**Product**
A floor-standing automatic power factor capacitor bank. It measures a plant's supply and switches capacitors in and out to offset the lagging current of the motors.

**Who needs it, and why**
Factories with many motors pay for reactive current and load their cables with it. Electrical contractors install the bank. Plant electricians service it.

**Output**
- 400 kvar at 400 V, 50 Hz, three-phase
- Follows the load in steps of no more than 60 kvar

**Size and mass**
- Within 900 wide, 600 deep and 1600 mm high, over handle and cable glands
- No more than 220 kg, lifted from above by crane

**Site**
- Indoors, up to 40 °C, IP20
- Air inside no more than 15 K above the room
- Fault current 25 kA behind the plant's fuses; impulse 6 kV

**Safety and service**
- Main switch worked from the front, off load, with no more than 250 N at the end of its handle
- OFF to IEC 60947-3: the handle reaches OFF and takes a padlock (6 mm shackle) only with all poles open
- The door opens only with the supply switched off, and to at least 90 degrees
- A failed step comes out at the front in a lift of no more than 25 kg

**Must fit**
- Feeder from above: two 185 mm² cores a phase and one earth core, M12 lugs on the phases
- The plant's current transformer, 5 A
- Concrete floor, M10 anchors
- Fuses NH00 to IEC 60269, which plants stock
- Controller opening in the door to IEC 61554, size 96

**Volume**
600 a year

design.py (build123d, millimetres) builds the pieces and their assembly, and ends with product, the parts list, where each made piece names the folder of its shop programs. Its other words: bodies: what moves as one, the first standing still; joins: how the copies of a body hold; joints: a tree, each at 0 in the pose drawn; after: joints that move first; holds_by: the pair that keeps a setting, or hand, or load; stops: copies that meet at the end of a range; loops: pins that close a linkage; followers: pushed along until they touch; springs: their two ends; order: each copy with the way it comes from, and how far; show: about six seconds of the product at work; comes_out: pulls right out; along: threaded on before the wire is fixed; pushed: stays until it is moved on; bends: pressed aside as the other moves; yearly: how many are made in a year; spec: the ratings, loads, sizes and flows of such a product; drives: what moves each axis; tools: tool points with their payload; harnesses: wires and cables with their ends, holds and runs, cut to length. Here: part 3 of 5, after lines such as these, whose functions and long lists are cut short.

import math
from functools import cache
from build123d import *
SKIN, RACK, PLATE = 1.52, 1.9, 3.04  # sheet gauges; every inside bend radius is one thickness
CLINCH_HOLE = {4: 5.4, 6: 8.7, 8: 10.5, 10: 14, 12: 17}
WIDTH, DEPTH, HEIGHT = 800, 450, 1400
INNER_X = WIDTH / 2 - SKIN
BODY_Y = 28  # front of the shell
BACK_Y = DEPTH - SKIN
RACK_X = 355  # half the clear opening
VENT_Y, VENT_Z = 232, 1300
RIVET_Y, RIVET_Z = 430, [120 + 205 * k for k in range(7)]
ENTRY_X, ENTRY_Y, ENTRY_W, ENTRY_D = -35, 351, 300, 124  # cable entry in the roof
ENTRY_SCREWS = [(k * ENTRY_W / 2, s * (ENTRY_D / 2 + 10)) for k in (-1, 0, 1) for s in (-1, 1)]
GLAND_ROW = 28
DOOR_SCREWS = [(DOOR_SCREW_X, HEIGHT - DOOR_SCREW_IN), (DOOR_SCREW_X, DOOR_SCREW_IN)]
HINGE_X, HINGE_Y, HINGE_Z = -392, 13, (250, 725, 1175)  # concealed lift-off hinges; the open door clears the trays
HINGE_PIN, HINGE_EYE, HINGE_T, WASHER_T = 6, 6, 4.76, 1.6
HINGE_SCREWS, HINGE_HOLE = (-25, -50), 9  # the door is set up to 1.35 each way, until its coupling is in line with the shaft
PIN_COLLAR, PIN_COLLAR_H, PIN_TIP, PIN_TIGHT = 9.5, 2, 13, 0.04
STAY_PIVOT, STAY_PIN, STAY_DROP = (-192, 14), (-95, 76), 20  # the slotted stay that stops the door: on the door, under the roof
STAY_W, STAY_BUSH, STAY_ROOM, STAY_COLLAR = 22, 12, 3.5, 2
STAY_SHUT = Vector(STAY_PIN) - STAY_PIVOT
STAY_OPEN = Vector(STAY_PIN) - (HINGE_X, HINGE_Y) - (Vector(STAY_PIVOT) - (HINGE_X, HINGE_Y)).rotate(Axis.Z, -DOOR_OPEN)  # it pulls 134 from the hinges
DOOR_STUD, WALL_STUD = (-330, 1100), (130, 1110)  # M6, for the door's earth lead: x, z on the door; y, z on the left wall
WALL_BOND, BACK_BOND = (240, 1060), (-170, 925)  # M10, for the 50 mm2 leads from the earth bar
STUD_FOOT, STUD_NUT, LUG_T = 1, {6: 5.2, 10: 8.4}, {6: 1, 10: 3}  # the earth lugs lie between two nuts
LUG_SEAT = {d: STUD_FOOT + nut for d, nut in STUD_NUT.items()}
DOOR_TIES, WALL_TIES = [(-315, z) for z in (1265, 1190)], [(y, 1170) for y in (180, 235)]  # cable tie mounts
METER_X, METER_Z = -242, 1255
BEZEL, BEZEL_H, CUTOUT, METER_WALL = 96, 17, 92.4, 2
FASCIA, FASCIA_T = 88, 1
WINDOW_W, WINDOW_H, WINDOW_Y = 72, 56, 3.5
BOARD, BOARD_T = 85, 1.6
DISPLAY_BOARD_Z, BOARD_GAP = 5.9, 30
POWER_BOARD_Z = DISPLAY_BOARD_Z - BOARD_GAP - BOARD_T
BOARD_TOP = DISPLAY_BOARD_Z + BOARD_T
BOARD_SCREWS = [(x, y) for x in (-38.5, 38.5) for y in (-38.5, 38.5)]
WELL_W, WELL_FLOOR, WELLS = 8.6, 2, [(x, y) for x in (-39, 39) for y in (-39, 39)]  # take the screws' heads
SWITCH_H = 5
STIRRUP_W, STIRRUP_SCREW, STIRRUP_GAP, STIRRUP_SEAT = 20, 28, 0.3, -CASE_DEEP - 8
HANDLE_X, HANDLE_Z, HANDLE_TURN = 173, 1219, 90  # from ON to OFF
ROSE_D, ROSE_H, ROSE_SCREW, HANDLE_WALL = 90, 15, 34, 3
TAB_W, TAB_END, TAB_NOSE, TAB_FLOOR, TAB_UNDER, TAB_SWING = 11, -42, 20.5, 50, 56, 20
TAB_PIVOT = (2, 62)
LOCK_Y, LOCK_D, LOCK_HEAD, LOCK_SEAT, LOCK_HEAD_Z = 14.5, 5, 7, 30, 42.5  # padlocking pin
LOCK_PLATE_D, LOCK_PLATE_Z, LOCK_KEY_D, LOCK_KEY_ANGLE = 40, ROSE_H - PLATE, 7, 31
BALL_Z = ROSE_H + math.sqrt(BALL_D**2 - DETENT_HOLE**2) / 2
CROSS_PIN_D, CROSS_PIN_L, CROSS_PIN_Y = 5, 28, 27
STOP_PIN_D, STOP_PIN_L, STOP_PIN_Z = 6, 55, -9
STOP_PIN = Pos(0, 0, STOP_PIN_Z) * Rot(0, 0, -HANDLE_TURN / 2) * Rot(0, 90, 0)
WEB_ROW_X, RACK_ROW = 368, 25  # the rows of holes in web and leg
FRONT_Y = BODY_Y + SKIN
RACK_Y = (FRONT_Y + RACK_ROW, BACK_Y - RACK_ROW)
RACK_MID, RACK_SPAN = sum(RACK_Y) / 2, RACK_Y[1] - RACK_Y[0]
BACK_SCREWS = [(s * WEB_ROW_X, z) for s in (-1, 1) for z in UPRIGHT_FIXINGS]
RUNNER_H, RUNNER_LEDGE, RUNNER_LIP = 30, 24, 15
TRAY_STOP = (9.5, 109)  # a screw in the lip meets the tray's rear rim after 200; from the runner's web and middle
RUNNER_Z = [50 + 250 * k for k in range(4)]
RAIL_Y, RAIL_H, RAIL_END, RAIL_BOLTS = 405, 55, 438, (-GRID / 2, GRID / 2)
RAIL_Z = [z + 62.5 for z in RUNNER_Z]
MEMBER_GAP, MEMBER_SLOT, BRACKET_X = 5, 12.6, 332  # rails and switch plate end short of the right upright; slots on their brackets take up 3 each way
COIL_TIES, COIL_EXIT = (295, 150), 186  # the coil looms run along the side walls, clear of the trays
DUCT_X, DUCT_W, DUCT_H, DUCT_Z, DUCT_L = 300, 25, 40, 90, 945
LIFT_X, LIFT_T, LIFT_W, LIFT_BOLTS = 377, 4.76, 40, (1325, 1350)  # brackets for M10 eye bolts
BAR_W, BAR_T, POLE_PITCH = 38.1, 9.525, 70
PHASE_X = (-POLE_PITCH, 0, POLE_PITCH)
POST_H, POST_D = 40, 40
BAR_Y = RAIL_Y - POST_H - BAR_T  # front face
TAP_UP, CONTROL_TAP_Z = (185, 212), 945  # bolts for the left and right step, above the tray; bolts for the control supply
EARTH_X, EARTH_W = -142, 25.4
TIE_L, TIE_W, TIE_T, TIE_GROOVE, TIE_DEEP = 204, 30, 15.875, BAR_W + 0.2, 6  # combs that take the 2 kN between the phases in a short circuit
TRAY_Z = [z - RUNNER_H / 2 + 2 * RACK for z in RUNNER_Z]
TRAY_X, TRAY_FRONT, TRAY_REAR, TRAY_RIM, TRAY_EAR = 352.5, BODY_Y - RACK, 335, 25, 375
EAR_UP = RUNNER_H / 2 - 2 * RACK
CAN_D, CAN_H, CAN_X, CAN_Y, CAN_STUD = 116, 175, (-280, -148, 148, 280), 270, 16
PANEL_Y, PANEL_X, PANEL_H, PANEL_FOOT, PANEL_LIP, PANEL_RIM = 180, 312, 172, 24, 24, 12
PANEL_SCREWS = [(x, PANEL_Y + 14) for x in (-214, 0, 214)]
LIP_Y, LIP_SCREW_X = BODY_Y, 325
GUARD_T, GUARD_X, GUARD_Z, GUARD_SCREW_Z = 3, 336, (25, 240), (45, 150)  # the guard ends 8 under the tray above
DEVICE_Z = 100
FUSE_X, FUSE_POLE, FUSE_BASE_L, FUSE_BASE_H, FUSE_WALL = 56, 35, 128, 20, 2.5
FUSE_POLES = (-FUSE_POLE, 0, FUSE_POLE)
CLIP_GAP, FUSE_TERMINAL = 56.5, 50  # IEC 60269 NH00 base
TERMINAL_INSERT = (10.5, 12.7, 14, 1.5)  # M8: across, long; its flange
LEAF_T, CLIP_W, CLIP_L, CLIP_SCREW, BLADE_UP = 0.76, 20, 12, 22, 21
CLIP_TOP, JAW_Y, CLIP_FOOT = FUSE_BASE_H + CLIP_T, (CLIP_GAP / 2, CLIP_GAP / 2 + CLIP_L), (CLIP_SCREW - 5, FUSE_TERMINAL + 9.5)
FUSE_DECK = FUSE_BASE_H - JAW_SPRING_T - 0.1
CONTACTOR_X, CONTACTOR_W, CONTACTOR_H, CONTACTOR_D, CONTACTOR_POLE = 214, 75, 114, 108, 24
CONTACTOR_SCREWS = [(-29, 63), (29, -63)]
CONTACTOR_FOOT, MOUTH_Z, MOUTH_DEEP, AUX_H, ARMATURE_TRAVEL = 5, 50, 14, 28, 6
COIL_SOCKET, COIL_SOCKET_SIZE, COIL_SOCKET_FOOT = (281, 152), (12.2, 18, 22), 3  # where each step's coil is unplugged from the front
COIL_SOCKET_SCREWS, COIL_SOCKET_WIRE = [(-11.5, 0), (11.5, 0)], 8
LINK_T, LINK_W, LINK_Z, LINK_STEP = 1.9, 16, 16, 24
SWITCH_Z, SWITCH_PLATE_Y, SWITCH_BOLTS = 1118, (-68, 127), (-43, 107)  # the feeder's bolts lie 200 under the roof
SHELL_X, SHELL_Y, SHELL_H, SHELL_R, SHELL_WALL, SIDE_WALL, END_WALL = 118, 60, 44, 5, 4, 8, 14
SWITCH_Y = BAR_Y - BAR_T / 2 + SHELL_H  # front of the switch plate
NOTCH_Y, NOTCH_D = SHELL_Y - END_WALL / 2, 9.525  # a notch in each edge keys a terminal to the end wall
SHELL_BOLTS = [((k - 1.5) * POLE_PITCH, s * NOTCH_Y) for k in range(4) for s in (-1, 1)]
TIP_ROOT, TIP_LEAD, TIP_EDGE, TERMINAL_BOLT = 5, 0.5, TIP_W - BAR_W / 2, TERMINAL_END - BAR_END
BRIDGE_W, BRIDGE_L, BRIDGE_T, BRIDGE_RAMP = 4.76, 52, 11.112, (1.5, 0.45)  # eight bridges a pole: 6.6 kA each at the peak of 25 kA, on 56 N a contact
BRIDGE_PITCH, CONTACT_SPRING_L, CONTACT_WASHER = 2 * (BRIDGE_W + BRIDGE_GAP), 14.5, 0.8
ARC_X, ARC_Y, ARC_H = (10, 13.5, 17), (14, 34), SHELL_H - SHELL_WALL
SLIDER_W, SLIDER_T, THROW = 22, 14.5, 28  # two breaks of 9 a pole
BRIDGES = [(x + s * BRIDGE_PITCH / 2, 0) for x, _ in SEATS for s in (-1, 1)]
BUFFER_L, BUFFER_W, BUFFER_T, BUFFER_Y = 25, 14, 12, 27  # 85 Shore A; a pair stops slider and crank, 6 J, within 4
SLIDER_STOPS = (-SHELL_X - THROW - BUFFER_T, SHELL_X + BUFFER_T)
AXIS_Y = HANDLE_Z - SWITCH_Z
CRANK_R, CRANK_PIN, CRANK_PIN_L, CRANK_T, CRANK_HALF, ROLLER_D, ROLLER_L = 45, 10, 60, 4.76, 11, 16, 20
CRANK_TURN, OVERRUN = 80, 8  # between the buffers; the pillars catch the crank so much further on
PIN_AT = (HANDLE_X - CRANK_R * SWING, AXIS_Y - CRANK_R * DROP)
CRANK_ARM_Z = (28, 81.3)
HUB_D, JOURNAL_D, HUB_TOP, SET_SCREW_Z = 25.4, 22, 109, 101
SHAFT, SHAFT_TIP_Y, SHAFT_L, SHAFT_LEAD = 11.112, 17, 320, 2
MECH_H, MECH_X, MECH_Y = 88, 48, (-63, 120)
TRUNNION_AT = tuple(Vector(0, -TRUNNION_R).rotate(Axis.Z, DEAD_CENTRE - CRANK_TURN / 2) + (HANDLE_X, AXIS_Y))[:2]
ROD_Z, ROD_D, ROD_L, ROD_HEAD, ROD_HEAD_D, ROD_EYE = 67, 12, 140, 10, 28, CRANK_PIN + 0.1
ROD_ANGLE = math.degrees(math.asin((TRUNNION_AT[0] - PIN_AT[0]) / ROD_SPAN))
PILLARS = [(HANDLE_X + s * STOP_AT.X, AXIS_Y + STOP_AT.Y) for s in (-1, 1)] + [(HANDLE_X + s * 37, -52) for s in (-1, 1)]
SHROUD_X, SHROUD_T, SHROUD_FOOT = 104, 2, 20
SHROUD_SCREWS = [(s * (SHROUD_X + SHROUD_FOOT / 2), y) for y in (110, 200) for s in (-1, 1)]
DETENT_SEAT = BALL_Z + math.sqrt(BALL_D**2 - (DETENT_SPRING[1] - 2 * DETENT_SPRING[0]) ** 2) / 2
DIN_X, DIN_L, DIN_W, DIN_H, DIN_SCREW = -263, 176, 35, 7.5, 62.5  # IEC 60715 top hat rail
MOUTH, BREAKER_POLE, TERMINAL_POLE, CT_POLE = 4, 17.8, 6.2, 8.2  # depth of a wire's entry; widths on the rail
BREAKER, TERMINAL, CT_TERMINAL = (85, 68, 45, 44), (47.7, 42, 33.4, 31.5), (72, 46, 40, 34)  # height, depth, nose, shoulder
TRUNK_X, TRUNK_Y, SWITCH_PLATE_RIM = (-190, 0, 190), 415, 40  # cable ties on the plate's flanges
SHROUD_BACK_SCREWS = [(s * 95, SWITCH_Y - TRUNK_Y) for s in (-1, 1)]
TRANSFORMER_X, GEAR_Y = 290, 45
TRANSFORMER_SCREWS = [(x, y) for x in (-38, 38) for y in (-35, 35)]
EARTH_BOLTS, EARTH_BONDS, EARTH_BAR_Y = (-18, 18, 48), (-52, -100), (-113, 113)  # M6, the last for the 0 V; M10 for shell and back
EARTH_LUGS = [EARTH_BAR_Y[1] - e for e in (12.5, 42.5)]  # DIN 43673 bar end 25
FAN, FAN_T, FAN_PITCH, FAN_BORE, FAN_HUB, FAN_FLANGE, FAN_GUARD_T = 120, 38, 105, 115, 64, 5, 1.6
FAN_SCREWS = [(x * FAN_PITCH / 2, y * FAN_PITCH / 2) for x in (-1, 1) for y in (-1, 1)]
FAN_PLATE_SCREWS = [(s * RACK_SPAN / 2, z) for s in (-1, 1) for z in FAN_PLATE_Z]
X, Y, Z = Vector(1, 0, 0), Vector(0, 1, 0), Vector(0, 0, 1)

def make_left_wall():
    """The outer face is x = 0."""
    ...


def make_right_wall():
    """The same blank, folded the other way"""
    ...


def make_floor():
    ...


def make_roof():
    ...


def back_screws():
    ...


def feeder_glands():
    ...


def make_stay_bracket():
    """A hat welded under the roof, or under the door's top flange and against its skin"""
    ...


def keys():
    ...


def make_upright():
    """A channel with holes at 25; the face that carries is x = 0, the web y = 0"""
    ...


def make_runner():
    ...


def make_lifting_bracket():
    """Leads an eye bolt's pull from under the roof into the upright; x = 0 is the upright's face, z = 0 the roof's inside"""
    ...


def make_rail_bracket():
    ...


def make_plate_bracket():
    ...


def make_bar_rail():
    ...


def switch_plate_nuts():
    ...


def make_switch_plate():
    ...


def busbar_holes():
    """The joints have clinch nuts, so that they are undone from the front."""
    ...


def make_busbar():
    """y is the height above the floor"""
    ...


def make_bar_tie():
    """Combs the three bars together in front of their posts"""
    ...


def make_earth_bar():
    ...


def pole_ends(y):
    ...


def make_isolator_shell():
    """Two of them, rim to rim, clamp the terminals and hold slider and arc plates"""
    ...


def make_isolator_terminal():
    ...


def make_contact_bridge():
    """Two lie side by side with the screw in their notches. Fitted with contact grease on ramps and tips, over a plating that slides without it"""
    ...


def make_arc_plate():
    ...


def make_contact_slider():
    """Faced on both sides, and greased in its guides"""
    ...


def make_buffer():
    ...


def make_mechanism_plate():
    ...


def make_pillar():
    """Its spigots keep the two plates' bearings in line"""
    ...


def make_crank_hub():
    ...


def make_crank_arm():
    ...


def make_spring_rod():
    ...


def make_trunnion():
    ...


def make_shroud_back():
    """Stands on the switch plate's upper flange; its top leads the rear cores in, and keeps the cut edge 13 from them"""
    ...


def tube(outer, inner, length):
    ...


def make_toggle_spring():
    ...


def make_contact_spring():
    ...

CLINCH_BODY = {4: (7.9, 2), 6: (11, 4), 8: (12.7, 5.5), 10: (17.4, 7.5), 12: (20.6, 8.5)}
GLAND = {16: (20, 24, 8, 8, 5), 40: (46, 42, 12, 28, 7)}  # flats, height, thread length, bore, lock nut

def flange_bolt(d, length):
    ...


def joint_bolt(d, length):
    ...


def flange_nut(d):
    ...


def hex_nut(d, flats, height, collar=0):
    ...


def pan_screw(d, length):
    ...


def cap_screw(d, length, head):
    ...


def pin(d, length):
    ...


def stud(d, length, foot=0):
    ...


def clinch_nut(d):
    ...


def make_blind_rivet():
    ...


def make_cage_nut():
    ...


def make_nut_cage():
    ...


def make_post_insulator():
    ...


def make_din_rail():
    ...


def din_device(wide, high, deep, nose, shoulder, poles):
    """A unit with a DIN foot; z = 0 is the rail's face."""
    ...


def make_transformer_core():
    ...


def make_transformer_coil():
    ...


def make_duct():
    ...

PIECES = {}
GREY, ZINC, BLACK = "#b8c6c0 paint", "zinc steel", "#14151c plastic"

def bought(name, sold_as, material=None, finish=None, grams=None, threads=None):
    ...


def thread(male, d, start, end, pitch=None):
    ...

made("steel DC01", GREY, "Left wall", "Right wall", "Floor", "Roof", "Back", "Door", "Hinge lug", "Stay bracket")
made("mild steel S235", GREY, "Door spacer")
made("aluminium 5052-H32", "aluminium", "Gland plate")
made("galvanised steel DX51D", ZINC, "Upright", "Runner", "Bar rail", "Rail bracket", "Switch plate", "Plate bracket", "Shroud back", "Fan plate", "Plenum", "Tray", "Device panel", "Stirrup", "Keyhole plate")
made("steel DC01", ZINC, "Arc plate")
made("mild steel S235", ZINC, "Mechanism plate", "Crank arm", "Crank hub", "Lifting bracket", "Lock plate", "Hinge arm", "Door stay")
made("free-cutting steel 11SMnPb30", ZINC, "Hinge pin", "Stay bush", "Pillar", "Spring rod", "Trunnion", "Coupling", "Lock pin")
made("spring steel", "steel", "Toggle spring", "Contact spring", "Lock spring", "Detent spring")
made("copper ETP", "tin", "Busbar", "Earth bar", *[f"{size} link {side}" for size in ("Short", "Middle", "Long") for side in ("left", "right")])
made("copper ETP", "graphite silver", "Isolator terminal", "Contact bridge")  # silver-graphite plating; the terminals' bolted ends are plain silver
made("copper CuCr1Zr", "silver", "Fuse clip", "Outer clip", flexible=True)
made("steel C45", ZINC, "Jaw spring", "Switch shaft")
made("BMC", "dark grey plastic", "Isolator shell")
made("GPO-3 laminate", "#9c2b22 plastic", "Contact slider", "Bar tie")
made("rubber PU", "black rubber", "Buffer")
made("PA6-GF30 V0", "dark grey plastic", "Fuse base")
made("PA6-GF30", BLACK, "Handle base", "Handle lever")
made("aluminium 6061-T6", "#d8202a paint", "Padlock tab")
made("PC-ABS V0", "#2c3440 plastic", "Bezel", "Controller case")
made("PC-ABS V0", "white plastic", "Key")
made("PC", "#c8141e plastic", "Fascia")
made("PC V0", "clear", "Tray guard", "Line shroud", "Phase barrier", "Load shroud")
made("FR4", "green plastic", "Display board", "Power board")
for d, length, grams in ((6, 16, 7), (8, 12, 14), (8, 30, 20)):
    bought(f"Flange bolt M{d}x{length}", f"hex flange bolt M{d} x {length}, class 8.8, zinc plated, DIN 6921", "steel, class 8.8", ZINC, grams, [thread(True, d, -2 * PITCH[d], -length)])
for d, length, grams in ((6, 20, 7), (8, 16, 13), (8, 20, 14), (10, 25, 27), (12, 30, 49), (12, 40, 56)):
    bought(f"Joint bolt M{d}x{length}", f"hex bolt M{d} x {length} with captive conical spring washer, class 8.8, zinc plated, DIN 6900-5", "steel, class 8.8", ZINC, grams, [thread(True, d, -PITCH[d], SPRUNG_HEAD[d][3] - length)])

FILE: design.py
for d, grams in ((8, 3.5), (10, 10), (12, 15)):
    bought(f"Clinch nut M{d}", f"self-clinching nut M{d} for a {CLINCH_HOLE[d]} hole, hardened steel, zinc plated", "zinc steel", ZINC, grams, [thread(False, d, -0.9, CLINCH_BODY[d][1])])
bought("Feeder nut", "flange nut M12 with a plain face, class 8, zinc plated, DIN 6923", "steel, class 8", ZINC, 21, [thread(False, 12, 0, 12)])
for d, grams in ((6, 3.5), (10, 12), (12, 21)):
    bought(f"Flange nut M{d}", f"serrated flange nut M{d}, class 8, zinc plated, DIN 6923", "steel, class 8", ZINC, grams, [thread(False, d, 0, d)])
for size in ("3.5x9.5", "4.2x13", "4.2x16", "4.2x25", "4.8x13", "6.3x16"):
    bought(f"Tapping screw {size}", f"TAPPING {size}")
for name, sold_as in {"Upper door screw": "ISO7045 M6x40", "Lever screw": "ISO7045 M4x10", "Board screw": "ISO4762 M3x40", "Fan screw": "ISO7045 M4x45",
                      "Isolator screw": "ISO4762 M6x100", "Contact screw": "ISO4762 M4x55", "Contact nut": "ISO10511 M4",
                      "Contact washer": "ISO7089 M4", "Washer M6": "ISO7089 M6", "Stud nut M6": "ISO4032 M6", "Stud nut M10": "ISO4032 M10", "Set screw": "ISO4026 M5x6",
                      "Crank pin": "ISO2338 10x60", "Detent ball": "BALL 6", "Insert": "INSERT M3x4",
                      "Runner stud": "STUD M6x12", "Clinch nut M6": "CLINCH M6", "Clinch nut M4": "CLINCH M4"}.items():
    bought(name, sold_as)
bought("Cross pin", "slotted spring pin ISO 8752 5 x 28, heavy duty, 17.54 kN", "spring steel", "oiled spring steel", 2.6)
bought("Stop pin", "slotted spring pin ISO 8752 6 x 55, heavy duty, 26.04 kN", "spring steel", "oiled spring steel", 7.5)
bought("Roller", "sintered bronze bush 10 x 16 x 20, oil filled, DIN 1850", "sintered bronze", "bronze", 16)
bought("Hinge washer", "large washer M6, 18 x 1.6, zinc plated, ISO 7093", "mild steel", ZINC, 2.8)
bought("Terminal insert", "flanged heat-set insert M8 x 12.7, knurled brass", "brass", "brass", 5.5, [thread(False, 8, 0, -TERMINAL_INSERT[1])])
CAGE_NUT = "cage nut M6 for a 9.5 square hole in sheet of 0.7 to 1.6, zinc plated"
bought("Cage nut", CAGE_NUT, "steel, class 8", ZINC, 4, [thread(False, 6, 0.5, 5)])
bought("Nut cage", CAGE_NUT, "spring steel", ZINC, 2)
bought("Tab pin", "slotted spring pin ISO 8752 3 x 32, heavy duty, 6.32 kN", "spring steel", "blackened steel", 1.1)
bought("Lower door screw", "ISO7380 M6x40", finish="blackened steel")
for d, length, kind, grams in ((6, 16, "PT", 3), (10, 25, "PS", 14)):
    bought(f"Earth stud M{d}", f"weld stud M{d} x {length}, ISO 13918 {kind}, steel 4.8, copper plated", "mild steel S235", "copper plated steel", grams, [thread(True, d, STUD_FOOT, length)])
bought("Blind rivet", "steel blind rivet 4.8 x 8, dome, zinc steel, grip 2 to 4", "mild steel", ZINC, 2)
PIECES["Blind rivet"]["set"] = True
bought("Board spacer", "nylon spacer sleeve 6 x 3.2 x 30", "PA6", "white plastic", 0.7)
for d, cable, grams in ((16, "4.5 to 10", 7), (40, "19 to 28", 54)):
    sold_as = f"nylon dome gland M{d} x 1.5 for cable of {cable} mm, with dust disc"
    bought(f"Gland M{d}", sold_as, "PA6", "light grey plastic", grams, [thread(True, d, 0, -GLAND[d][2])])
    bought(f"Gland nut M{d}", f"gland lock nut M{d} x 1.5, nylon", "PA6", "light grey plastic", grams / 6, [thread(False, d, 0, GLAND[d][4])])
CAPACITOR = "three-phase power capacitor 25 kvar 400 V 50 Hz, 3 x 166 uF, 11 W, with discharge resistors, overpressure break and terminals for 25 mm2, 116 x 175"
bought("Capacitor can", CAPACITOR, "aluminium filled with film and resin", "aluminium", 2100, [thread(True, 12, 0, -CAN_STUD)])
bought("Capacitor terminals", CAPACITOR, "PA6-GF30 V0", "black plastic", 70)
CONTACTOR = "capacitor contactor 3-pole 50 kvar 400 V 95 A, solenoid coil 230 V AC 5 W, with leading contacts and damping resistors"
bought("Contactor", CONTACTOR, "PA6-GF30 V0", "light grey plastic", 1050)
bought("Contactor armature", CONTACTOR, "steel", "dark grey plastic", 80)
bought("Damping resistors", CONTACTOR, "nichrome in sleeve", "#c8552a plastic", 25)
bought("Coil socket", "flanged terminal block 2-pole 2.5 mm2 320 V 12 A, with a socket for a pluggable terminal 5.08", "PA6-GF30 V0", "green plastic", 7)
FUSE = "NH00 fuse link gG 125 A 500 V 120 kA"
bought("Fuse body", FUSE, "steatite", "white plastic", 90)
bought("Fuse blades", FUSE, "copper", "silver", 50)
bought("Post insulator", "busbar insulator 40 high M8", "BMC with brass inserts", "red plastic", 79, [thread(False, 8, 0, 14), thread(False, 8, POST_H, POST_H - 14)])
MAINS_FAN = "axial fan with shaded-pole motor, 120 x 120 x 38, 230 V 20 W, 160 m3/h"
bought("Fan frame", MAINS_FAN, "die-cast aluminium", "black paint", 341)
bought("Fan rotor", MAINS_FAN, "steel hub with pa6 blades", "dark grey plastic", 209)
bought("Fan guard", "finger guard for 120 mm fan", "steel", "chrome", 40)
bought("DIN rail", "DIN rail 35 x 7.5 slotted, 176 long", "galvanised steel DX51D", ZINC, 51)
bought("Primary breaker", "circuit breaker 2-pole D2 400 V 25 kA", "PA6-GF30 V0", "light grey plastic", 220)
bought("Control breaker", "circuit breaker 1-pole C2 230 V", "PA6-GF30 V0", "light grey plastic", 110)
bought("Coil terminals", "rail terminal block 5-way 4 mm2 32 A", "PA6-GF30 V0", "light grey plastic", 44)
bought("Fan terminals", "rail terminal block 4-way 4 mm2 32 A, with jumpers from way 1 to 4 and from 2 to 3", "PA6-GF30 V0", "light grey plastic", 35)
bought("CT terminal", "rail terminal block 2-pole 6 mm2 with shorting slide for a current transformer", "PA6-GF30 V0", "orange plastic", 45)
bought("End stop", "screw end clamp for 35 mm rail", "PA6", "dark grey plastic", 10)
TRANSFORMER = "control transformer 400 V to 230 V, 250 VA"
bought("Transformer core", TRANSFORMER, "electrical steel M400-50A", "blackened steel", 2300)
bought("Transformer coil", TRANSFORMER, "copper winding", "#d8b64a plastic", 900)
DUCT = "slotted wiring duct 25 x 40 with lid, 945 long"
bought("Duct", DUCT, "PVC", "grey plastic", 170)
bought("Duct lid", DUCT, "PVC", "grey plastic", 60)
bought("Tie mount", "adhesive cable tie mount 25 x 25", "PA6", "white plastic", 1.5)
bought("Display", "graphic LCD 128 x 96 with backlight and cover glass, 74 x 58, 3.3 V 0.2 W", "glass", "#12141f plastic", 35)
KEY_SWITCH = "tactile switch 6 x 6 x 5, through hole, 1.6 N"
bought("Key switch", KEY_SWITCH, "PA6", "black plastic", 0.2)
bought("Key plunger", KEY_SWITCH, "PA6", "black plastic", 0.03)

# ---- Places and order of assembly
PLACES, BODIES, JOINS, ORDER = {}, {"frame": []}, [], []
FRONT, REAR, LEFT, RIGHT, OVER = Rot(90, 0, 0), Rot(-90, 0, 0), Rot(0, -90, 0), Rot(0, 90, 0), Rot(180, 0, 0)  # where a piece's z points
SIDE = {-1: LEFT, 1: RIGHT}


def z_of(place):
    return [round(v, 6) + 0 for v in place.z_axis.direction]


def point(place):
    return [round(v, 4) for v in place.position]


def way_in(way, travel, path):
    return {"path": [list(move) for move in path]} if path else {"from": list(way), "travel": travel}


def copy_of(name, place, body="frame"):
    PLACES.setdefault(name, []).append(place)
    BODIES.setdefault(body, []).append(f"{name}-{len(PLACES[name])}")
    return BODIES[body][-1]


def fit(steps, names, places, travel=0, way=None, path=None, body="frame", join=None):
    """Places copies of a piece, or of the pieces of one unit, and adds their step. Without a way each comes in along its own z."""
    batches = {}
    for place in places if isinstance(places, list) else [places]:
        batches.setdefault(tuple(way or z_of(place)), []).extend(copy_of(name, place, body) for name in names.split(" + "))
    for direction, batch in batches.items():
        steps.append({"put": batch, **(way_in(direction, travel, path) if travel or path else {})})
    copies = sum(batches.values(), [])
    if join:
        JOINS.extend([c, *join] for c in copies)
    return copies if isinstance(places, list) else copies[0]


def fit_group(steps, name, inner, travel=0, way=None, path=None):
    steps += [{"group": name, "steps": inner}, {"put": ["@" + name], **(way_in(way, travel, path) if travel or path else {})}]


def on(frame, points, z=0, turn=Location()):
    return [frame * Pos(x, y, z) * turn for x, y in points]


def earth_stud(steps, d, place, sheet, body="frame"):
    copy = fit(steps, f"Earth stud M{d}", place, 40, body=body, join=(sheet, "weld"))
    fit(steps, f"Stud nut M{d}", place * Pos(0, 0, STUD_FOOT), 40, body=body)
    fit(steps, f"Flange nut M{d}", place * Pos(0, 0, LUG_SEAT[d] + LUG_T[d]), 40, body=body)
    return copy


def stay_bracket(steps, place, sheet, body="frame"):
    inner = []
    bracket = fit(inner, "Stay bracket", place, body=body, join=(sheet, "weld"))
    fit(inner, "Clinch nut M6", place * Pos(0, 0, RACK - STAY_DROP), 30, body=body, join=(bracket, "press"))
    fit_group(steps, f"{body} stay bracket", inner, path=[-Z * 30, Y * 40])


# Shell: spot welded, then coated
floor = fit(ORDER, "Floor", Pos())
left_wall = fit(ORDER, "Left wall", Pos(-WIDTH / 2, 0, 0), 60, -X, join=(floor, "weld"))
right_wall = fit(ORDER, "Right wall", Pos(WIDTH / 2, 0, 0), 60, X, join=(floor, "weld"))
roof = fit(ORDER, "Roof", Pos(0, 0, HEIGHT), 50, join=(left_wall, "weld"))
JOINS.append([roof, right_wall, "weld"])
ROOF_BRACKET, DOOR_BRACKET = Pos(*STAY_PIN, HEIGHT - SKIN) * Rot(0, 0, STAY_OPEN.get_angle(X)), Pos(*STAY_PIVOT, HEIGHT - SKIN)
stay_bracket(ORDER, ROOF_BRACKET, roof)
wall_stud, wall_bond = (earth_stud(ORDER, d, Pos(-INNER_X, *spot) * RIGHT, left_wall) for d, spot in ((6, WALL_STUD), (10, WALL_BOND)))
for (x, z), sheet in zip(DOOR_SCREWS, (roof, floor)):
    JOINS.append([fit(ORDER, "Nut cage + Cage nut", Pos(x, FRONT_Y + SKIN, z) * REAR, 20), sheet, "snap"])

# Rack
for s, y, turn in ((-1, FRONT_Y, Rot()), (1, FRONT_Y, Rot(0, 180, 0)), (-1, BACK_Y, OVER), (1, BACK_Y, Rot(0, 0, 180))):
    fit(ORDER, "Upright", Pos(s * RACK_X, y, HEIGHT / 2) * turn, path=[X * -s * 80, Y * DEPTH])
fit(ORDER, "Blind rivet", on(Pos(0, BODY_Y, 0) * FRONT, BACK_SCREWS), 20)
fit(ORDER, "Blind rivet", [Pos(s * WIDTH / 2, RIVET_Y, z) * SIDE[s] for s in SIDE for z in RIVET_Z], 20)


def rack_nuts(holes_yz, rise=40, sides=SIDE):
    for s in sides:
        for row, inward in zip(RACK_Y, (Y, -Y)):
            if places := [Pos(s * (RACK_X + RACK), y, z) * SIDE[s] for y, z in holes_yz if abs(y - row) < 1]:
                fit(ORDER, "Flange nut M6", places, path=[X * s * 14, inward * 31, Z * rise, X * -s * 50, -Y * DEPTH if row < RACK_MID else Y * 80])


def rack_bolts(holes_yz, sheet, rise, sides=SIDE):
    for s in sides:
        fit(ORDER, "Flange bolt M6x16", [Pos(s * (RACK_X - sheet), y, z) * SIDE[-s] for y, z in holes_yz], path=[X * -s * 100, Y * DEPTH])
    rack_nuts(holes_yz, rise, sides)


def fit_bracket(name, face, z, bolts):
    steps = []
    bracket = fit(steps, name, Pos(RACK_X, RACK_Y[1], z))
    fit(steps, "Clinch nut M6", [Pos(BRACKET_X, face + 2 * RACK, z + up) * REAR for up in bolts], 60, join=(bracket, "press"))
    fit_group(ORDER, bracket.lower().replace("-", " "), steps, path=[-X * 60, Y * 100])


for k, (s, z) in enumerate((s, z) for z in RUNNER_Z for s in SIDE):
    steps, frame = [], Pos(s * RACK_X, RACK_MID, z) * Rot(0, 0, 90 + 90 * s)
    runner = fit(steps, "Runner", frame)
    fit(steps, "Runner stud", on(frame, [(RACK, e * RACK_SPAN / 2) for e in SIDE], 0, LEFT), 40, X * -s, join=(runner, "press"))
    fit_group(ORDER, f"runner {k + 1}", steps, path=[X * -s * 30, -Y * DEPTH])
rack_nuts([(y, z) for y in RACK_Y for z in RUNNER_Z])
for k, (s, y) in enumerate((s, y) for s in SIDE for y in RACK_Y):
    steps, frame = [], Pos(s * RACK_X, y, HEIGHT - SKIN) * Rot(0, 0, 90 - 90 * s)
    bracket = fit(steps, "Lifting bracket", frame)
    fit(steps, "Clinch nut M10", frame * Pos(LIFT_X - RACK_X, 0, -LIFT_T) * OVER, 100, join=(bracket, "press"))
    fit_group(ORDER, f"lifting bracket {k + 1}", steps, path=[X * -s * 60, -Z * 50, Y * DEPTH])
rack_bolts([(y, z) for y in RACK_Y for z in LIFT_BOLTS], LIFT_T, -40)

# Busbars
for z in RAIL_Z:
    fit_bracket("Rail bracket", RAIL_Y, z, RAIL_BOLTS)
rail_bolts = [(RACK_Y[1], z + up) for z in RAIL_Z for up in RAIL_BOLTS]
rack_bolts(rail_bolts, RACK, 60, [1])
for k, z in enumerate(RAIL_Z):
    steps, frame, posts = [], Pos(0, RAIL_Y, z) * FRONT, [(x, 0) for x in PHASE_X]
    fit(steps, "Bar rail", frame)
    fit(steps, "Post insulator", on(frame, posts), 20)
    fit(steps, "Flange bolt M8x12", on(frame, posts, -RACK, OVER), 50)
    fit_group(ORDER, f"bar rail {k + 1}", steps, path=[X * MEMBER_GAP / 2, -Y * DEPTH])
rack_bolts(rail_bolts, RACK, 60, [-1])
fit(ORDER, "Flange bolt M6x16", on(Pos(0, RAIL_Y, 0) * FRONT, [(BRACKET_X, z) for _, z in rail_bolts]), DEPTH)
BARS = Pos(0, BAR_Y, 0) * FRONT
for k, x in enumerate(PHASE_X):
    steps = []
    bar = fit(steps, "Busbar", BARS * Pos(x, 0))
    for d in (6, 8, 12):
        fit(steps, f"Clinch nut M{d}", on(BARS, [(x, z) for z in busbar_holes()[CLINCH_HOLE[d]]], -BAR_T, OVER), 20, join=(bar, "press"))
    fit_group(ORDER, f"busbar {k + 1}", steps, DEPTH, -Y)
control_taps = fit(ORDER, "Joint bolt M6x20", on(BARS, [(x, CONTROL_TAP_Z) for x in PHASE_X[:2]]), 40)
fit(ORDER, "Bar tie", on(BARS, [(0, z) for z in RAIL_Z]), DEPTH)
fit(ORDER, "Flange bolt M8x30", on(BARS, [(x, z) for x in PHASE_X for z in RAIL_Z], TIE_T - TIE_DEEP), 50)
DUCTS = Pos(0, RAIL_Y, 0) * FRONT
ducts = fit(ORDER, "Duct", on(DUCTS, [(s * DUCT_X, DUCT_Z) for s in SIDE]), DEPTH)
fit(ORDER, "Tapping screw 4.2x13", on(DUCTS, [(s * DUCT_X, z) for s in SIDE for z in RAIL_Z], 1.5), 60)
coil_ties = {(z, s): fit(ORDER, "Tie mount", [Pos(s * INNER_X, y, z + COIL_EXIT) * SIDE[-s] for y in COIL_TIES], 80, join=(wall, "glue")) for z in TRAY_Z for s, wall in zip(SIDE, (left_wall, right_wall))}

# Isolator and control gear, built on the switch plate
SWITCH = Pos(0, SWITCH_Y, SWITCH_Z) * FRONT
POLES = SWITCH * Pos(0, 0, SHELL_H)
CRANK = SWITCH * Pos(HANDLE_X, AXIS_Y)
ROD = SWITCH * Pos(*PIN_AT, ROD_Z) * Rot(0, 0, ROD_ANGLE) * FRONT * Rot(0, 0, 90)
TRUNNION = SWITCH * Pos(*TRUNNION_AT) * Rot(0, 0, ROD_ANGLE)
gear = []
switch_plate = fit(gear, "Switch plate", SWITCH)
for d, spots in switch_plate_nuts().items():
    fit(gear, f"Clinch nut M{d}", on(SWITCH, spots, -RACK, OVER), 60, join=(switch_plate, "press"))
EARTH = SWITCH * Pos(EARTH_X, 0)
fit(gear, "Shroud back", SWITCH, 20, Z)
fit(gear, "Tapping screw 4.8x13", [SWITCH * Pos(x, SWITCH_PLATE_Y[1] + RACK, z) * REAR for x, z in SHROUD_BACK_SCREWS], 150)
fit(gear, "Earth bar", EARTH, 20)
*_, neutral_bolt = fit(gear, "Joint bolt M6x20", on(EARTH, [(0, y) for y in EARTH_BOLTS], BAR_T), 40)
*_, shell_bolt, back_bolt = fit(gear, "Joint bolt M10x25", on(EARTH, [(0, y) for y in (*EARTH_LUGS, *EARTH_BONDS)], BAR_T), 40)
fit(gear, "Flange nut M10", EARTH * Pos(0, EARTH_BONDS[1]) * OVER, 60)
fit(gear, "Isolator shell", SWITCH, 50)
steps, clamp = [], BAR_T / 2 + BRIDGE_T + CONTACT_WASHER
slider = fit(steps, "Contact slider", POLES, body="slider")
fit(steps, "Buffer", [POLES * Pos(x, s * BUFFER_Y) * turn for x, turn in zip(SLIDER_STOPS, (RIGHT, LEFT)) for s in SIDE], 30, -Y, body="slider", join=(slider, "glue"))
for row, turn in ((row, Rot(0, 0, a)) for row in (BRIDGES[::2], BRIDGES[1::2]) for a in (180, 0)):
    fit(steps, "Contact bridge", on(POLES, row, BAR_T / 2, turn) + on(POLES, row, -BAR_T / 2, OVER * turn), 20, body="slider")
fit(steps, "Contact washer", on(POLES, BRIDGES, clamp - CONTACT_WASHER) + on(POLES, BRIDGES, CONTACT_WASHER - clamp, OVER), 20, body="slider")
fit(steps, "Contact screw", on(POLES, BRIDGES, -clamp, OVER), 70, body="slider")
fit(steps, "Contact spring", on(POLES, BRIDGES, clamp), 30, body="slider")
fit(steps, "Contact washer", on(POLES, BRIDGES, clamp + CONTACT_SPRING_L), 20, body="slider")
fit(steps, "Contact nut", on(POLES, BRIDGES, clamp + CONTACT_SPRING_L + CONTACT_WASHER), 20, body="slider")
fit(steps, "Isolator terminal", [POLES * Pos(x, 0) * turn for turn in (Rot(), OVER) for x in PHASE_X], path=[-X * THROW, -Y * 60])
fit_group(gear, "contacts", steps, 60, -Y)

fit(gear, "Arc plate", [POLES * Pos(x + a, 0) * turn * RIGHT for turn in (Rot(), OVER) for x in PHASE_X for a in ARC_X], 90, -Y)
fit(gear, "Isolator shell", SWITCH * Pos(0, 0, 2 * SHELL_H) * OVER, 60, -Y)
fit(gear, "Washer M6", on(SWITCH, SHELL_BOLTS, 2 * SHELL_H), 20)
fit(gear, "Isolator screw", on(SWITCH, SHELL_BOLTS, 2 * SHELL_H + WASHER_T), 110)
fit(gear, "Mechanism plate", SWITCH * Pos(HANDLE_X, 0), 250, -Z)
steps = []
fit(steps, "Spring rod", ROD, body="spring rod")
fit(steps, "Toggle spring", ROD * Pos(0, 0, ROD_HEAD), ROD_L, body="spring rod")
fit(steps, "Trunnion", TRUNNION, 40, z_of(ROD), body="trunnion")
fit_group(gear, "toggle", steps, 120, -Y)
steps = []
hub = fit(steps, "Crank hub", CRANK, body="crank")
arms = [fit(steps, "Crank arm", CRANK * Pos(0, 0, z) * Rot(0, 0, -CRANK_TURN / 2), 100, body="crank", join=(hub, "weld")) for z in CRANK_ARM_Z]
fit_group(gear, "crank", steps, path=[-Y * PLATE, Z * 200])
fit(gear, "Roller", SWITCH * Pos(*PIN_AT, CRANK_ARM_Z[0] + CRANK_T + 0.1), 200, Z, body="crank")
crank_pin = fit(gear, "Crank pin", SWITCH * Pos(*PIN_AT, CRANK_ARM_Z[0] - 1), 100, body="crank")  # pressed in before the pillars, while the crank can swing out and leave the spring slack
JOINS += [[crank_pin, arm, "press"] for arm in arms]
fit(gear, "Pillar", on(SWITCH, PILLARS, PLATE), 120)
fit(gear, "Mechanism plate", SWITCH * Pos(HANDLE_X, 0, MECH_H), 40)
fit(gear, "Washer M6", on(SWITCH, PILLARS, MECH_H + PLATE), 30)
fit(gear, "Isolator screw", on(SWITCH, PILLARS, MECH_H + PLATE + WASHER_T), 120)
din_rail = fit(gear, "DIN rail", SWITCH * Pos(DIN_X, GEAR_Y), 20)
fit(gear, "Tapping screw 4.8x13", on(SWITCH, [(DIN_X + s * DIN_SCREW, GEAR_Y) for s in SIDE], 1), 30)
edge = DIN_X + DIN_L / 2 - 1.7
for name, wide in (("End stop", 8), ("Primary breaker", 2 * BREAKER_POLE), ("Control breaker", BREAKER_POLE), *[("Coil terminals", 5 * TERMINAL_POLE)] * 2, ("Fan terminals", 4 * TERMINAL_POLE), ("CT terminal", 2 * CT_POLE), ("End stop", 8)):
    fit(gear, name, SWITCH * Pos(edge - wide / 2, GEAR_Y, DIN_H), 200, -X, join=(din_rail, "clamp") if name == "End stop" else None)
    edge -= wide
fit(gear, "Transformer core + Transformer coil", SWITCH * Pos(TRANSFORMER_X, GEAR_Y), 30)
fit(gear, "Tapping screw 4.8x13", on(SWITCH * Pos(TRANSFORMER_X, GEAR_Y), TRANSFORMER_SCREWS, 2), 100)
fit_bracket("Plate bracket", SWITCH_Y, SWITCH_Z, SWITCH_BOLTS)
for up, rise in zip(SWITCH_BOLTS, (-45, 60)):
    rack_bolts([(RACK_Y[1], SWITCH_Z + up)], RACK, rise, [1])
fit_group(ORDER, "switchgear", gear, path=[X * MEMBER_GAP / 2, Z * 8, -Y * 100, -Z * 28, -Y * DEPTH])
TRUNKS = {-1: [Pos(x, TRUNK_Y, SWITCH_Z + SWITCH_PLATE_Y[0]) * OVER for x in TRUNK_X], 1: [Pos(x, TRUNK_Y, SWITCH_Z + SWITCH_PLATE_Y[1] + RACK * (x == 0)) for x in TRUNK_X]}
trunk_ties = {e: [fit(ORDER, "Tie mount", place, path=[Z * e * 5, Y * 80], join=("Shroud back-1" if (e, x) == (1, 0) else switch_plate, "glue")) for x, place in zip(TRUNK_X, TRUNKS[e])] for e in SIDE}
wall_ties = fit(ORDER, "Tie mount", [Pos(-INNER_X, y, z) * RIGHT for y, z in WALL_TIES], 80, join=(left_wall, "glue"))
for up, rise in zip(SWITCH_BOLTS, (-45, 60)):
    rack_bolts([(RACK_Y[1], SWITCH_Z + up)], RACK, rise, [-1])
fit(ORDER, "Flange bolt M6x16", on(SWITCH, [(BRACKET_X, up) for up in SWITCH_BOLTS]), DEPTH)
laps, feeds = ([(x, s * TERMINAL_BOLT) for x in PHASE_X] for s in SIDE)
fit(ORDER, "Joint bolt M12x30", on(POLES, laps, BAR_T / 2), 60)
fit(ORDER, "Feeder nut", on(POLES, feeds, -BAR_T / 2, OVER), path=[Z * 60, -Y * DEPTH])
fit(ORDER, "Joint bolt M12x40", on(POLES, feeds, BAR_T / 2), 60)

# Fans
FANS = {s: Pos(s * (RACK_X - SKIN), RACK_MID, VENT_Z) * Rot(0, 0, -90 * s) * FRONT for s in SIDE}
for k, (s, frame) in enumerate(FANS.items()):
    steps = []
    plenum = fit(steps, "Plenum", frame * Pos(0, 0, -SKIN))
    fit(steps, "Clinch nut M4", on(frame, FAN_SCREWS, -2 * SKIN, OVER), 50, join=(plenum, "press"))
    fit(steps, "Fan plate", frame, 20)
    steps.append({"put": [copy_of("Fan frame", frame), copy_of("Fan rotor", frame, f"fan rotor {k + 1}")], "from": z_of(frame), "travel": 20})
    fit(steps, "Fan guard", frame * Pos(0, 0, FAN_T), 20)
    fit(steps, "Fan screw", on(frame, FAN_SCREWS, FAN_T + FAN_GUARD_T), 60)
    fit_group(ORDER, f"fan {k + 1}", steps, path=[X * -s * 10 - Y * 8, X * -s * 50, -Y * 37, -Z * 10, -Y * DEPTH])
    fit(ORDER, "Tapping screw 6.3x16", on(frame, FAN_PLATE_SCREWS), path=[X * -s * 100, -Y * DEPTH])
for s, duct in zip(SIDE, ducts):
    fit(ORDER, "Duct lid", DUCTS * Pos(s * DUCT_X, DUCT_Z, DUCT_H), DEPTH, join=(duct, "snap"))

# Trays: two steps each, built and wired on the bench. They part from the cabinet at the front: at the fuses' upper bolts and the two coil plugs.
STEPS = [(z, s) for z in TRAY_Z for s in SIDE]
for level, z in enumerate(TRAY_Z):
    tray, steps, deck, panel = [], [], Pos(0, 0, z), Pos(0, PANEL_Y, z + DEVICE_Z) * FRONT
    fit(steps, "Device panel", deck * Pos(0, PANEL_Y))
    for s, hand in zip(SIDE, ("left", "right")):
        number, holder, base, contactor = STEPS.index((z, s)) + 1, [], panel * Pos(s * FUSE_X, 0), panel * Pos(s * CONTACTOR_X, 0)
        seats = [base * Pos(x, 0, FUSE_BASE_H) * Rot(0, 0, a) for a in (0, 180) for x in FUSE_POLES]
        moulding = fit(holder, "Fuse base", base)
        fit(holder, "Terminal insert", on(base, pole_ends(FUSE_TERMINAL), FUSE_BASE_H), 60, join=(moulding, "press"))
        fit(holder, "Jaw spring", seats, 60)
        _, clips = (fit(holder, name, seats[:3], 60, Z) + fit(holder, name, seats[3:], 60, -Z) for name in ("Outer clip", "Fuse clip"))
        fit(holder, "Tapping screw 4.2x13", on(base, pole_ends(CLIP_SCREW), CLIP_TOP), 60)
        fit_group(steps, f"fuse base {number}", holder, 200, -Y)
        fit(steps, "Tapping screw 4.2x25", on(base, [(e * FUSE_POLE, 0) for e in SIDE], FUSE_DECK), 80)
        unit = [copy_of("Contactor", contactor), copy_of("Contactor armature", contactor, f"armature {number}")]
        steps.append({"put": unit + [copy_of("Damping resistors", contactor * Rot(0, 0, a)) for a in (0, 180)], "from": list(-Y), "travel": 200})
        fit(steps, "Tapping screw 4.8x13", on(contactor, CONTACTOR_SCREWS, CONTACTOR_FOOT), 150)
        socket = panel * Pos(s * COIL_SOCKET[0], COIL_SOCKET[1] - DEVICE_Z)
        fit(steps, "Coil socket", socket, 200)
        fit(steps, "Tapping screw 3.5x9.5", on(socket, COIL_SOCKET_SCREWS, COIL_SOCKET_FOOT), 200)
        for size in ("Short", "Middle", "Long"):
            fit(steps, f"{size} link {hand}", deck * Pos(0, PANEL_Y, LINK_Z), path=[-Z * MOUTH_DEEP, -Y * 10])
        fit(steps, "Joint bolt M8x16", on(base, [(x, -FUSE_TERMINAL) for x in FUSE_POLES], CLIP_TOP + LINK_T) + on(base, [(x, FUSE_TERMINAL) for x in FUSE_POLES], CLIP_TOP), 70)
        for k, x in enumerate(FUSE_POLES):
            _, blades = fit(steps, "Fuse body + Fuse blades", [base * Pos(x, 0, FUSE_BASE_H + BLADE_UP)], 140)
            JOINS += [[clip, blades, "clamp"] for clip in clips[k::3]]
    fit(tray, "Tray", deck * Pos(0, 0, -RACK))
    fit_group(tray, f"panel {level + 1}", steps, 60, Z)
    fit(tray, "Tapping screw 4.8x13", on(deck, PANEL_SCREWS, SKIN) + on(deck * FRONT, [(s * LIP_SCREW_X, EAR_UP) for s in SIDE], -TRAY_FRONT), 30)
    for x in CAN_X:
        fit(tray, "Capacitor can + Capacitor terminals", deck * Pos(x, CAN_Y), 200)
    fit(tray, "Flange nut M12", on(deck, [(x, CAN_Y) for x in CAN_X], -RACK, OVER), 30)
    fit(ORDER, "Joint bolt M8x20", on(BARS, [(x, z + up) for x in PHASE_X for up in TAP_UP]), DEPTH)  # the feeds go on the bars while the bay is empty, and stay there
    fit_group(ORDER, f"tray {level + 1}", tray, TRAY_REAR, -Y)
    fit(ORDER, "Tapping screw 6.3x16", on(deck * FRONT, [(s * WEB_ROW_X, EAR_UP) for s in SIDE], -TRAY_FRONT), 30)
    fit(ORDER, "Tapping screw 4.2x13", [Pos(s * (RACK_X - TRAY_STOP[0]), RACK_MID - TRAY_STOP[1], RUNNER_Z[level] + RUNNER_H / 2) for s in SIDE], 30)
LOAD_SHROUD = SWITCH * Pos(0, 0, 2 * SHELL_H + SHROUD_T) * Rot(0, 0, 180)
fit(ORDER, "Load shroud", LOAD_SHROUD, DEPTH)
steps = []
shroud = fit(steps, "Line shroud", SWITCH)
fit(steps, "Phase barrier", SWITCH, 100, Y, join=(shroud, "glue"))
fit_group(ORDER, "line shroud", steps, path=[-Y * 25, -X * 8, -Y * 70, -Y * DEPTH - Z * 90])
fit(ORDER, "Tapping screw 4.2x13", on(LOAD_SHROUD, [(s * POLE_PITCH, NOTCH_Y) for s in SIDE]) + on(SWITCH, SHROUD_SCREWS, SHROUD_T), 120)
for z in TRAY_Z:  # after the shrouds: the top guard stands in the load shroud's way
    frame = Pos(0, LIP_Y, z) * FRONT
    fit(ORDER, "Tray guard", frame, 30)
    fit(ORDER, "Tapping screw 4.8x13", on(frame, [(s * LIP_SCREW_X, up) for s in SIDE for up in GUARD_SCREW_Z], GUARD_T), 30)

# Controller
METER = FRONT * Pos(METER_X, METER_Z)
meter, steps = [], []
bezel = fit(meter, "Bezel", METER, body="door")
fit(meter, "Insert", on(METER, BOARD_SCREWS, BOARD_TOP, OVER), 20, body="door", join=(bezel, "press"))
fit(meter, "Fascia", METER * Pos(0, 0, BEZEL_H - FASCIA_T), 10, body="door", join=(bezel, "glue"))
display_board = fit(steps, "Display board", METER * Pos(0, 0, DISPLAY_BOARD_Z), body="door")
fit(steps, "Display", METER * Pos(0, WINDOW_Y, BOARD_TOP), 10, body="door", join=(display_board, "solder"))
for k, place in enumerate(on(METER, keys(), BOARD_TOP)):
    fit(meter, "Key", place * Pos(0, 0, SWITCH_H), 30, Y, body=f"key {k + 1}")
    steps.append({"put": [copy_of("Key switch", place, "door"), copy_of("Key plunger", place, f"key {k + 1}")], "from": list(-Y), "travel": 10})
    JOINS.append([steps[-1]["put"][0], display_board, "solder"])
fit_group(meter, "display board", steps, 30, Y)
fit(meter, "Board spacer", on(METER, BOARD_SCREWS, DISPLAY_BOARD_Z, OVER), 20, body="door")
fit(meter, "Power board", METER * Pos(0, 0, POWER_BOARD_Z + BOARD_T) * Rot(0, 180, 0), 20, Y, body="door")
fit(meter, "Controller case", METER, 60, Y, body="door")
fit(meter, "Board screw", on(METER, BOARD_SCREWS, POWER_BOARD_Z - WELL_FLOOR, OVER), 80, body="door")

# Door
HANDLE = FRONT * Pos(HANDLE_X, HANDLE_Z)
HINGES = [Pos(HINGE_X, HINGE_Y, z) for z in HINGE_Z]
leaf = []
door = fit(leaf, "Door", FRONT, body="door")
fit(leaf, "Hinge lug", [h * Pos(0, 0, PIN_COLLAR_H) for h in HINGES], 40, Y, body="door", join=(door, "weld"))
fit(leaf, "Door spacer", on(FRONT, DOOR_SCREWS, -SKIN, OVER), 40, body="door", join=(door, "weld"))
stay_bracket(leaf, DOOR_BRACKET, door, "door")
door_stud = earth_stud(leaf, 6, FRONT * Pos(*DOOR_STUD, -SKIN) * OVER, door, "door")
door_ties = fit(leaf, "Tie mount", on(FRONT, DOOR_TIES, -SKIN, OVER), 40, body="door", join=(door, "glue"))
fit_group(leaf, "controller", meter, 80, -Y)
fit(leaf, "Stirrup", METER, 70, Y, body="door")
fit(leaf, "Tapping screw 3.5x9.5", on(METER, [(s * STIRRUP_SCREW, 0) for s in SIDE], STIRRUP_SEAT - STIRRUP_GAP - SKIN, OVER), 20, body="door")
fit(leaf, "Handle base", HANDLE, 20, body="door")
fit(leaf, "Lock plate", HANDLE * Pos(0, 0, LOCK_PLATE_Z), 20, body="door")
steps = []
coupling = fit(steps, "Coupling", HANDLE, body="handle")
fit(steps, "Stop pin", HANDLE * STOP_PIN * Pos(0, 0, STOP_PIN_L / 2) * Rot(0, 0, 90), 60, body="handle", join=(coupling, "press"))
fit_group(leaf, "coupling", steps, 80, Y)
fit(leaf, "Keyhole plate", HANDLE, 60, Y, body="door")
fit(leaf, "Tapping screw 4.2x16", on(HANDLE, [(0, s * ROSE_SCREW) for s in SIDE], -SKIN - PLATE, OVER), 60, body="door")
steps = []
lever = fit(steps, "Handle lever", HANDLE, body="handle")
fit(steps, "Detent spring", HANDLE * Pos(0, -LOCK_Y, DETENT_SEAT), 50, Y, body="handle")
fit(steps, "Detent ball", HANDLE * Pos(0, -LOCK_Y, BALL_Z), 20, Y, body="detent ball")
fit_group(leaf, "lever", steps, 50, -Y)
fit(leaf, "Lever screw", HANDLE * Pos(0, 0, TAB_FLOOR), 40, body="handle")
fit(leaf, "Lock spring", HANDLE * Pos(0, LOCK_Y, LOCK_SEAT), 60, body="handle")
fit(leaf, "Lock pin", HANDLE * Pos(0, LOCK_Y), 60, body="lock pin")
fit(leaf, "Padlock tab", HANDLE, 30, body="padlock tab")
fit(leaf, "Tab pin", HANDLE * Pos(16, *TAB_PIVOT) * RIGHT, 50, body="handle", join=(lever, "press"))
for k, hinge in enumerate(HINGES):
    steps = []
    arm = fit(steps, "Hinge arm", hinge)
    fit(steps, "Hinge pin", hinge, 20, join=(arm, "press"))
    fit_group(ORDER, f"hinge {k + 1}", steps, 30, -Y)
for name, lift in (("Hinge washer", 0), ("Tapping screw 6.3x16", WASHER_T)):
    fit(ORDER, name, on(FRONT, [(-WEB_ROW_X, z + dz) for z in HINGE_Z for dz in HINGE_SCREWS], HINGE_T + lift - BODY_Y), 50)
steps = []
shaft = fit(steps, "Switch shaft", HANDLE * Pos(0, 0, -SHAFT_TIP_Y), body="crank")
fit(steps, "Cross pin", Pos(HANDLE_X, CROSS_PIN_Y, HANDLE_Z + CROSS_PIN_L / 2), 30, body="crank", join=(shaft, "press"))
fit_group(ORDER, "shaft", steps, SHAFT_L, -Y)
fit(ORDER, "Set screw", CRANK * Pos(0, SHAFT / 2 + 6, SET_SCREW_Z) * REAR, path=[Z * 60, -Y * DEPTH], body="crank")


def stay_bush(bracket, way, body):
    fit(ORDER, "Stay bush", bracket * Pos(0, 0, -STAY_DROP), path=[-Z * 30, way * DEPTH], body=body)
    fit(ORDER, "Flange bolt M6x16", bracket * Pos(0, 0, -STAY_DROP - STAY_ROOM - STAY_COLLAR) * OVER, path=[-Z * 30, way * DEPTH], body=body)


STAY = DOOR_BRACKET * Pos(0, 0, -STAY_DROP - STAY_ROOM) * Rot(0, 0, STAY_SHUT.get_angle(X))
fit(ORDER, "Door stay", STAY, path=[-Z * 10, -Y * DEPTH], body="stay")
stay_bush(ROOF_BRACKET, -Y, "frame")
fit_group(ORDER, "door", leaf, path=[Z * PIN_TIP, -Y * 100])  # hung open on its pins, and swung shut with the isolator open
ORDER[-1]["turn"] = {"at": point(HINGES[0]), "axis": [0, 0, -1], "angle": 90}
stay_bush(DOOR_BRACKET, Y, "door")
fit(ORDER, "Upper door screw", FRONT * Pos(*DOOR_SCREWS[0]), 50, body="upper door screw")
fit(ORDER, "Lower door screw", FRONT * Pos(*DOOR_SCREWS[1]), 50, body="lower door screw")

# Back and cable entry
steps, BACK = [], Pos(0, DEPTH, 0) * FRONT
back_bond = earth_stud(steps, 10, BACK * Pos(*BACK_BOND, SKIN), fit(steps, "Back", BACK))
fit_group(ORDER, "back", steps, 40, Y)
fit(ORDER, "Tapping screw 6.3x16", on(FRONT, back_screws(), -DEPTH, OVER), 30)
steps, ENTRY = [], Pos(ENTRY_X, ENTRY_Y, HEIGHT)
fit(steps, "Gland plate", ENTRY)
for d, spots in ((40, feeder_glands()), (16, [(EARTH_X - ENTRY_X, -GLAND_ROW)])):
    fit(steps, f"Gland M{d}", on(ENTRY, spots, PLATE), 30)
    fit(steps, f"Gland nut M{d}", on(ENTRY, spots, 0, OVER), 30)
fit_group(ORDER, "cable entry", steps, 30, Z)
fit(ORDER, "Tapping screw 4.8x13", on(ENTRY, ENTRY_SCREWS, PLATE), 30)


def placed(name, piece):
    return [place * piece for place in PLACES[name]]


if __name__ == "__main__":
    assembly = Compound(children=[
        *placed("Floor", make_floor()),  # Floor
        *placed("Left wall", make_left_wall()),  # Left wall
        *placed("Right wall", make_right_wall()),  # Right wall
        *placed("Roof", make_roof()),  # Roof
        *placed("Stay bracket", make_stay_bracket()),  # Stay bracket
        *placed("Earth stud M6", stud(6, 16, 7.5)),  # Earth stud M6
        *placed("Earth stud M10", stud(10, 25, 11)),  # Earth stud M10
        *placed("Nut cage", make_nut_cage()),  # Nut cage
        *placed("Cage nut", make_cage_nut()),  # Cage nut
        *placed("Clinch nut M6", clinch_nut(6)),  # Clinch nut M6
        *placed("Stud nut M6", hex_nut(6, 10, STUD_NUT[6])),  # Stud nut M6
        *placed("Stud nut M10", hex_nut(10, 16, STUD_NUT[10])),  # Stud nut M10
        *placed("Flange nut M6", flange_nut(6)),  # Flange nut M6
        *placed("Flange nut M10", flange_nut(10)),  # Flange nut M10
        *placed("Upright", make_upright()),  # Upright
        *placed("Blind rivet", make_blind_rivet()),  # Blind rivet
        *placed("Runner", make_runner()),  # Runner
        *placed("Runner stud", stud(6, 12)),  # Runner stud
        *placed("Lifting bracket", make_lifting_bracket()),  # Lifting bracket
        *placed("Clinch nut M10", clinch_nut(10)),  # Clinch nut M10
        *placed("Rail bracket", make_rail_bracket()),  # Rail bracket
        *placed("Bar rail", make_bar_rail()),  # Bar rail
        *placed("Post insulator", make_post_insulator()),  # Post insulator
        *placed("Flange bolt M8x12", flange_bolt(8, 12)),  # Flange bolt M8x12
        *placed("Flange bolt M6x16", flange_bolt(6, 16)),  # Flange bolt M6x16
        *placed("Busbar", make_busbar()),  # Busbar
        *placed("Clinch nut M8", clinch_nut(8)),  # Clinch nut M8
        *placed("Clinch nut M12", clinch_nut(12)),  # Clinch nut M12
        *placed("Bar tie", make_bar_tie()),  # Bar tie
        *placed("Flange bolt M8x30", flange_bolt(8, 30)),  # Flange bolt M8x30
        *placed("Duct", make_duct()),  # Duct
        *placed("Tapping screw 4.2x13", pan_screw(4.2, 13)),  # Tapping screw 4.2x13
        *placed("Plate bracket", make_plate_bracket()),  # Plate bracket
        *placed("Switch plate", make_switch_plate()),  # Switch plate
        *placed("Shroud back", make_shroud_back()),  # Shroud back
        *placed("Isolator shell", make_isolator_shell()),  # Isolator shell
        *placed("Contact slider", make_contact_slider()),  # Contact slider
        *placed("Buffer", make_buffer()),  # Buffer
        *placed("Contact bridge", make_contact_bridge()),  # Contact bridge
        *placed("Contact screw", cap_screw(4, 55, 7)),  # Contact screw
        *placed("Contact spring", make_contact_spring()),  # Contact spring
        *placed("Contact washer", tube(9, 4.3, CONTACT_WASHER)),  # Contact washer
        *placed("Contact nut", hex_nut(4, 7, 3.2, 1.8)),  # Contact nut
        *placed("Isolator terminal", make_isolator_terminal()),  # Isolator terminal
        *placed("Arc plate", make_arc_plate()),  # Arc plate
        *placed("Washer M6", tube(12, 6.4, WASHER_T)),  # Washer M6
        *placed("Isolator screw", cap_screw(6, 100, 10)),  # Isolator screw
        *placed("Mechanism plate", make_mechanism_plate()),  # Mechanism plate
        *placed("Crank hub", make_crank_hub()),  # Crank hub
        *placed("Crank arm", make_crank_arm()),  # Crank arm
        *placed("Spring rod", make_spring_rod()),  # Spring rod
        *placed("Toggle spring", make_toggle_spring()),  # Toggle spring
        *placed("Trunnion", make_trunnion()),  # Trunnion
        *placed("Roller", tube(ROLLER_D, CRANK_PIN + 0.04, ROLLER_L)),  # Roller
        *placed("Crank pin", pin(CRANK_PIN, CRANK_PIN_L)),  # Crank pin
        *placed("Pillar", make_pillar()),  # Pillar
        *placed("Earth bar", make_earth_bar()),  # Earth bar
        *placed("Joint bolt M6x20", joint_bolt(6, 20)),  # Joint bolt M6x20
        *placed("Joint bolt M10x25", joint_bolt(10, 25)),  # Joint bolt M10x25
        *placed("DIN rail", make_din_rail()),  # DIN rail
        *placed("Tapping screw 4.8x13", pan_screw(4.8, 13)),  # Tapping screw 4.8x13
        *placed("End stop", din_device(8, 44, 28, 24, 14, 0)),  # End stop
        *placed("Primary breaker", din_device(2 * BREAKER_POLE, *BREAKER, 2)),  # Primary breaker
        *placed("Control breaker", din_device(BREAKER_POLE, *BREAKER, 1)),  # Control breaker
        *placed("Coil terminals", din_device(5 * TERMINAL_POLE, *TERMINAL, 5)),  # Coil terminals
        *placed("Fan terminals", din_device(4 * TERMINAL_POLE, *TERMINAL, 4)),  # Fan terminals
        *placed("CT terminal", din_device(2 * CT_POLE, *CT_TERMINAL, 2)),  # CT terminal
        *placed("Transformer core", make_transformer_core()),  # Transformer core
        *placed("Transformer coil", make_transformer_coil()),  # Transformer coil
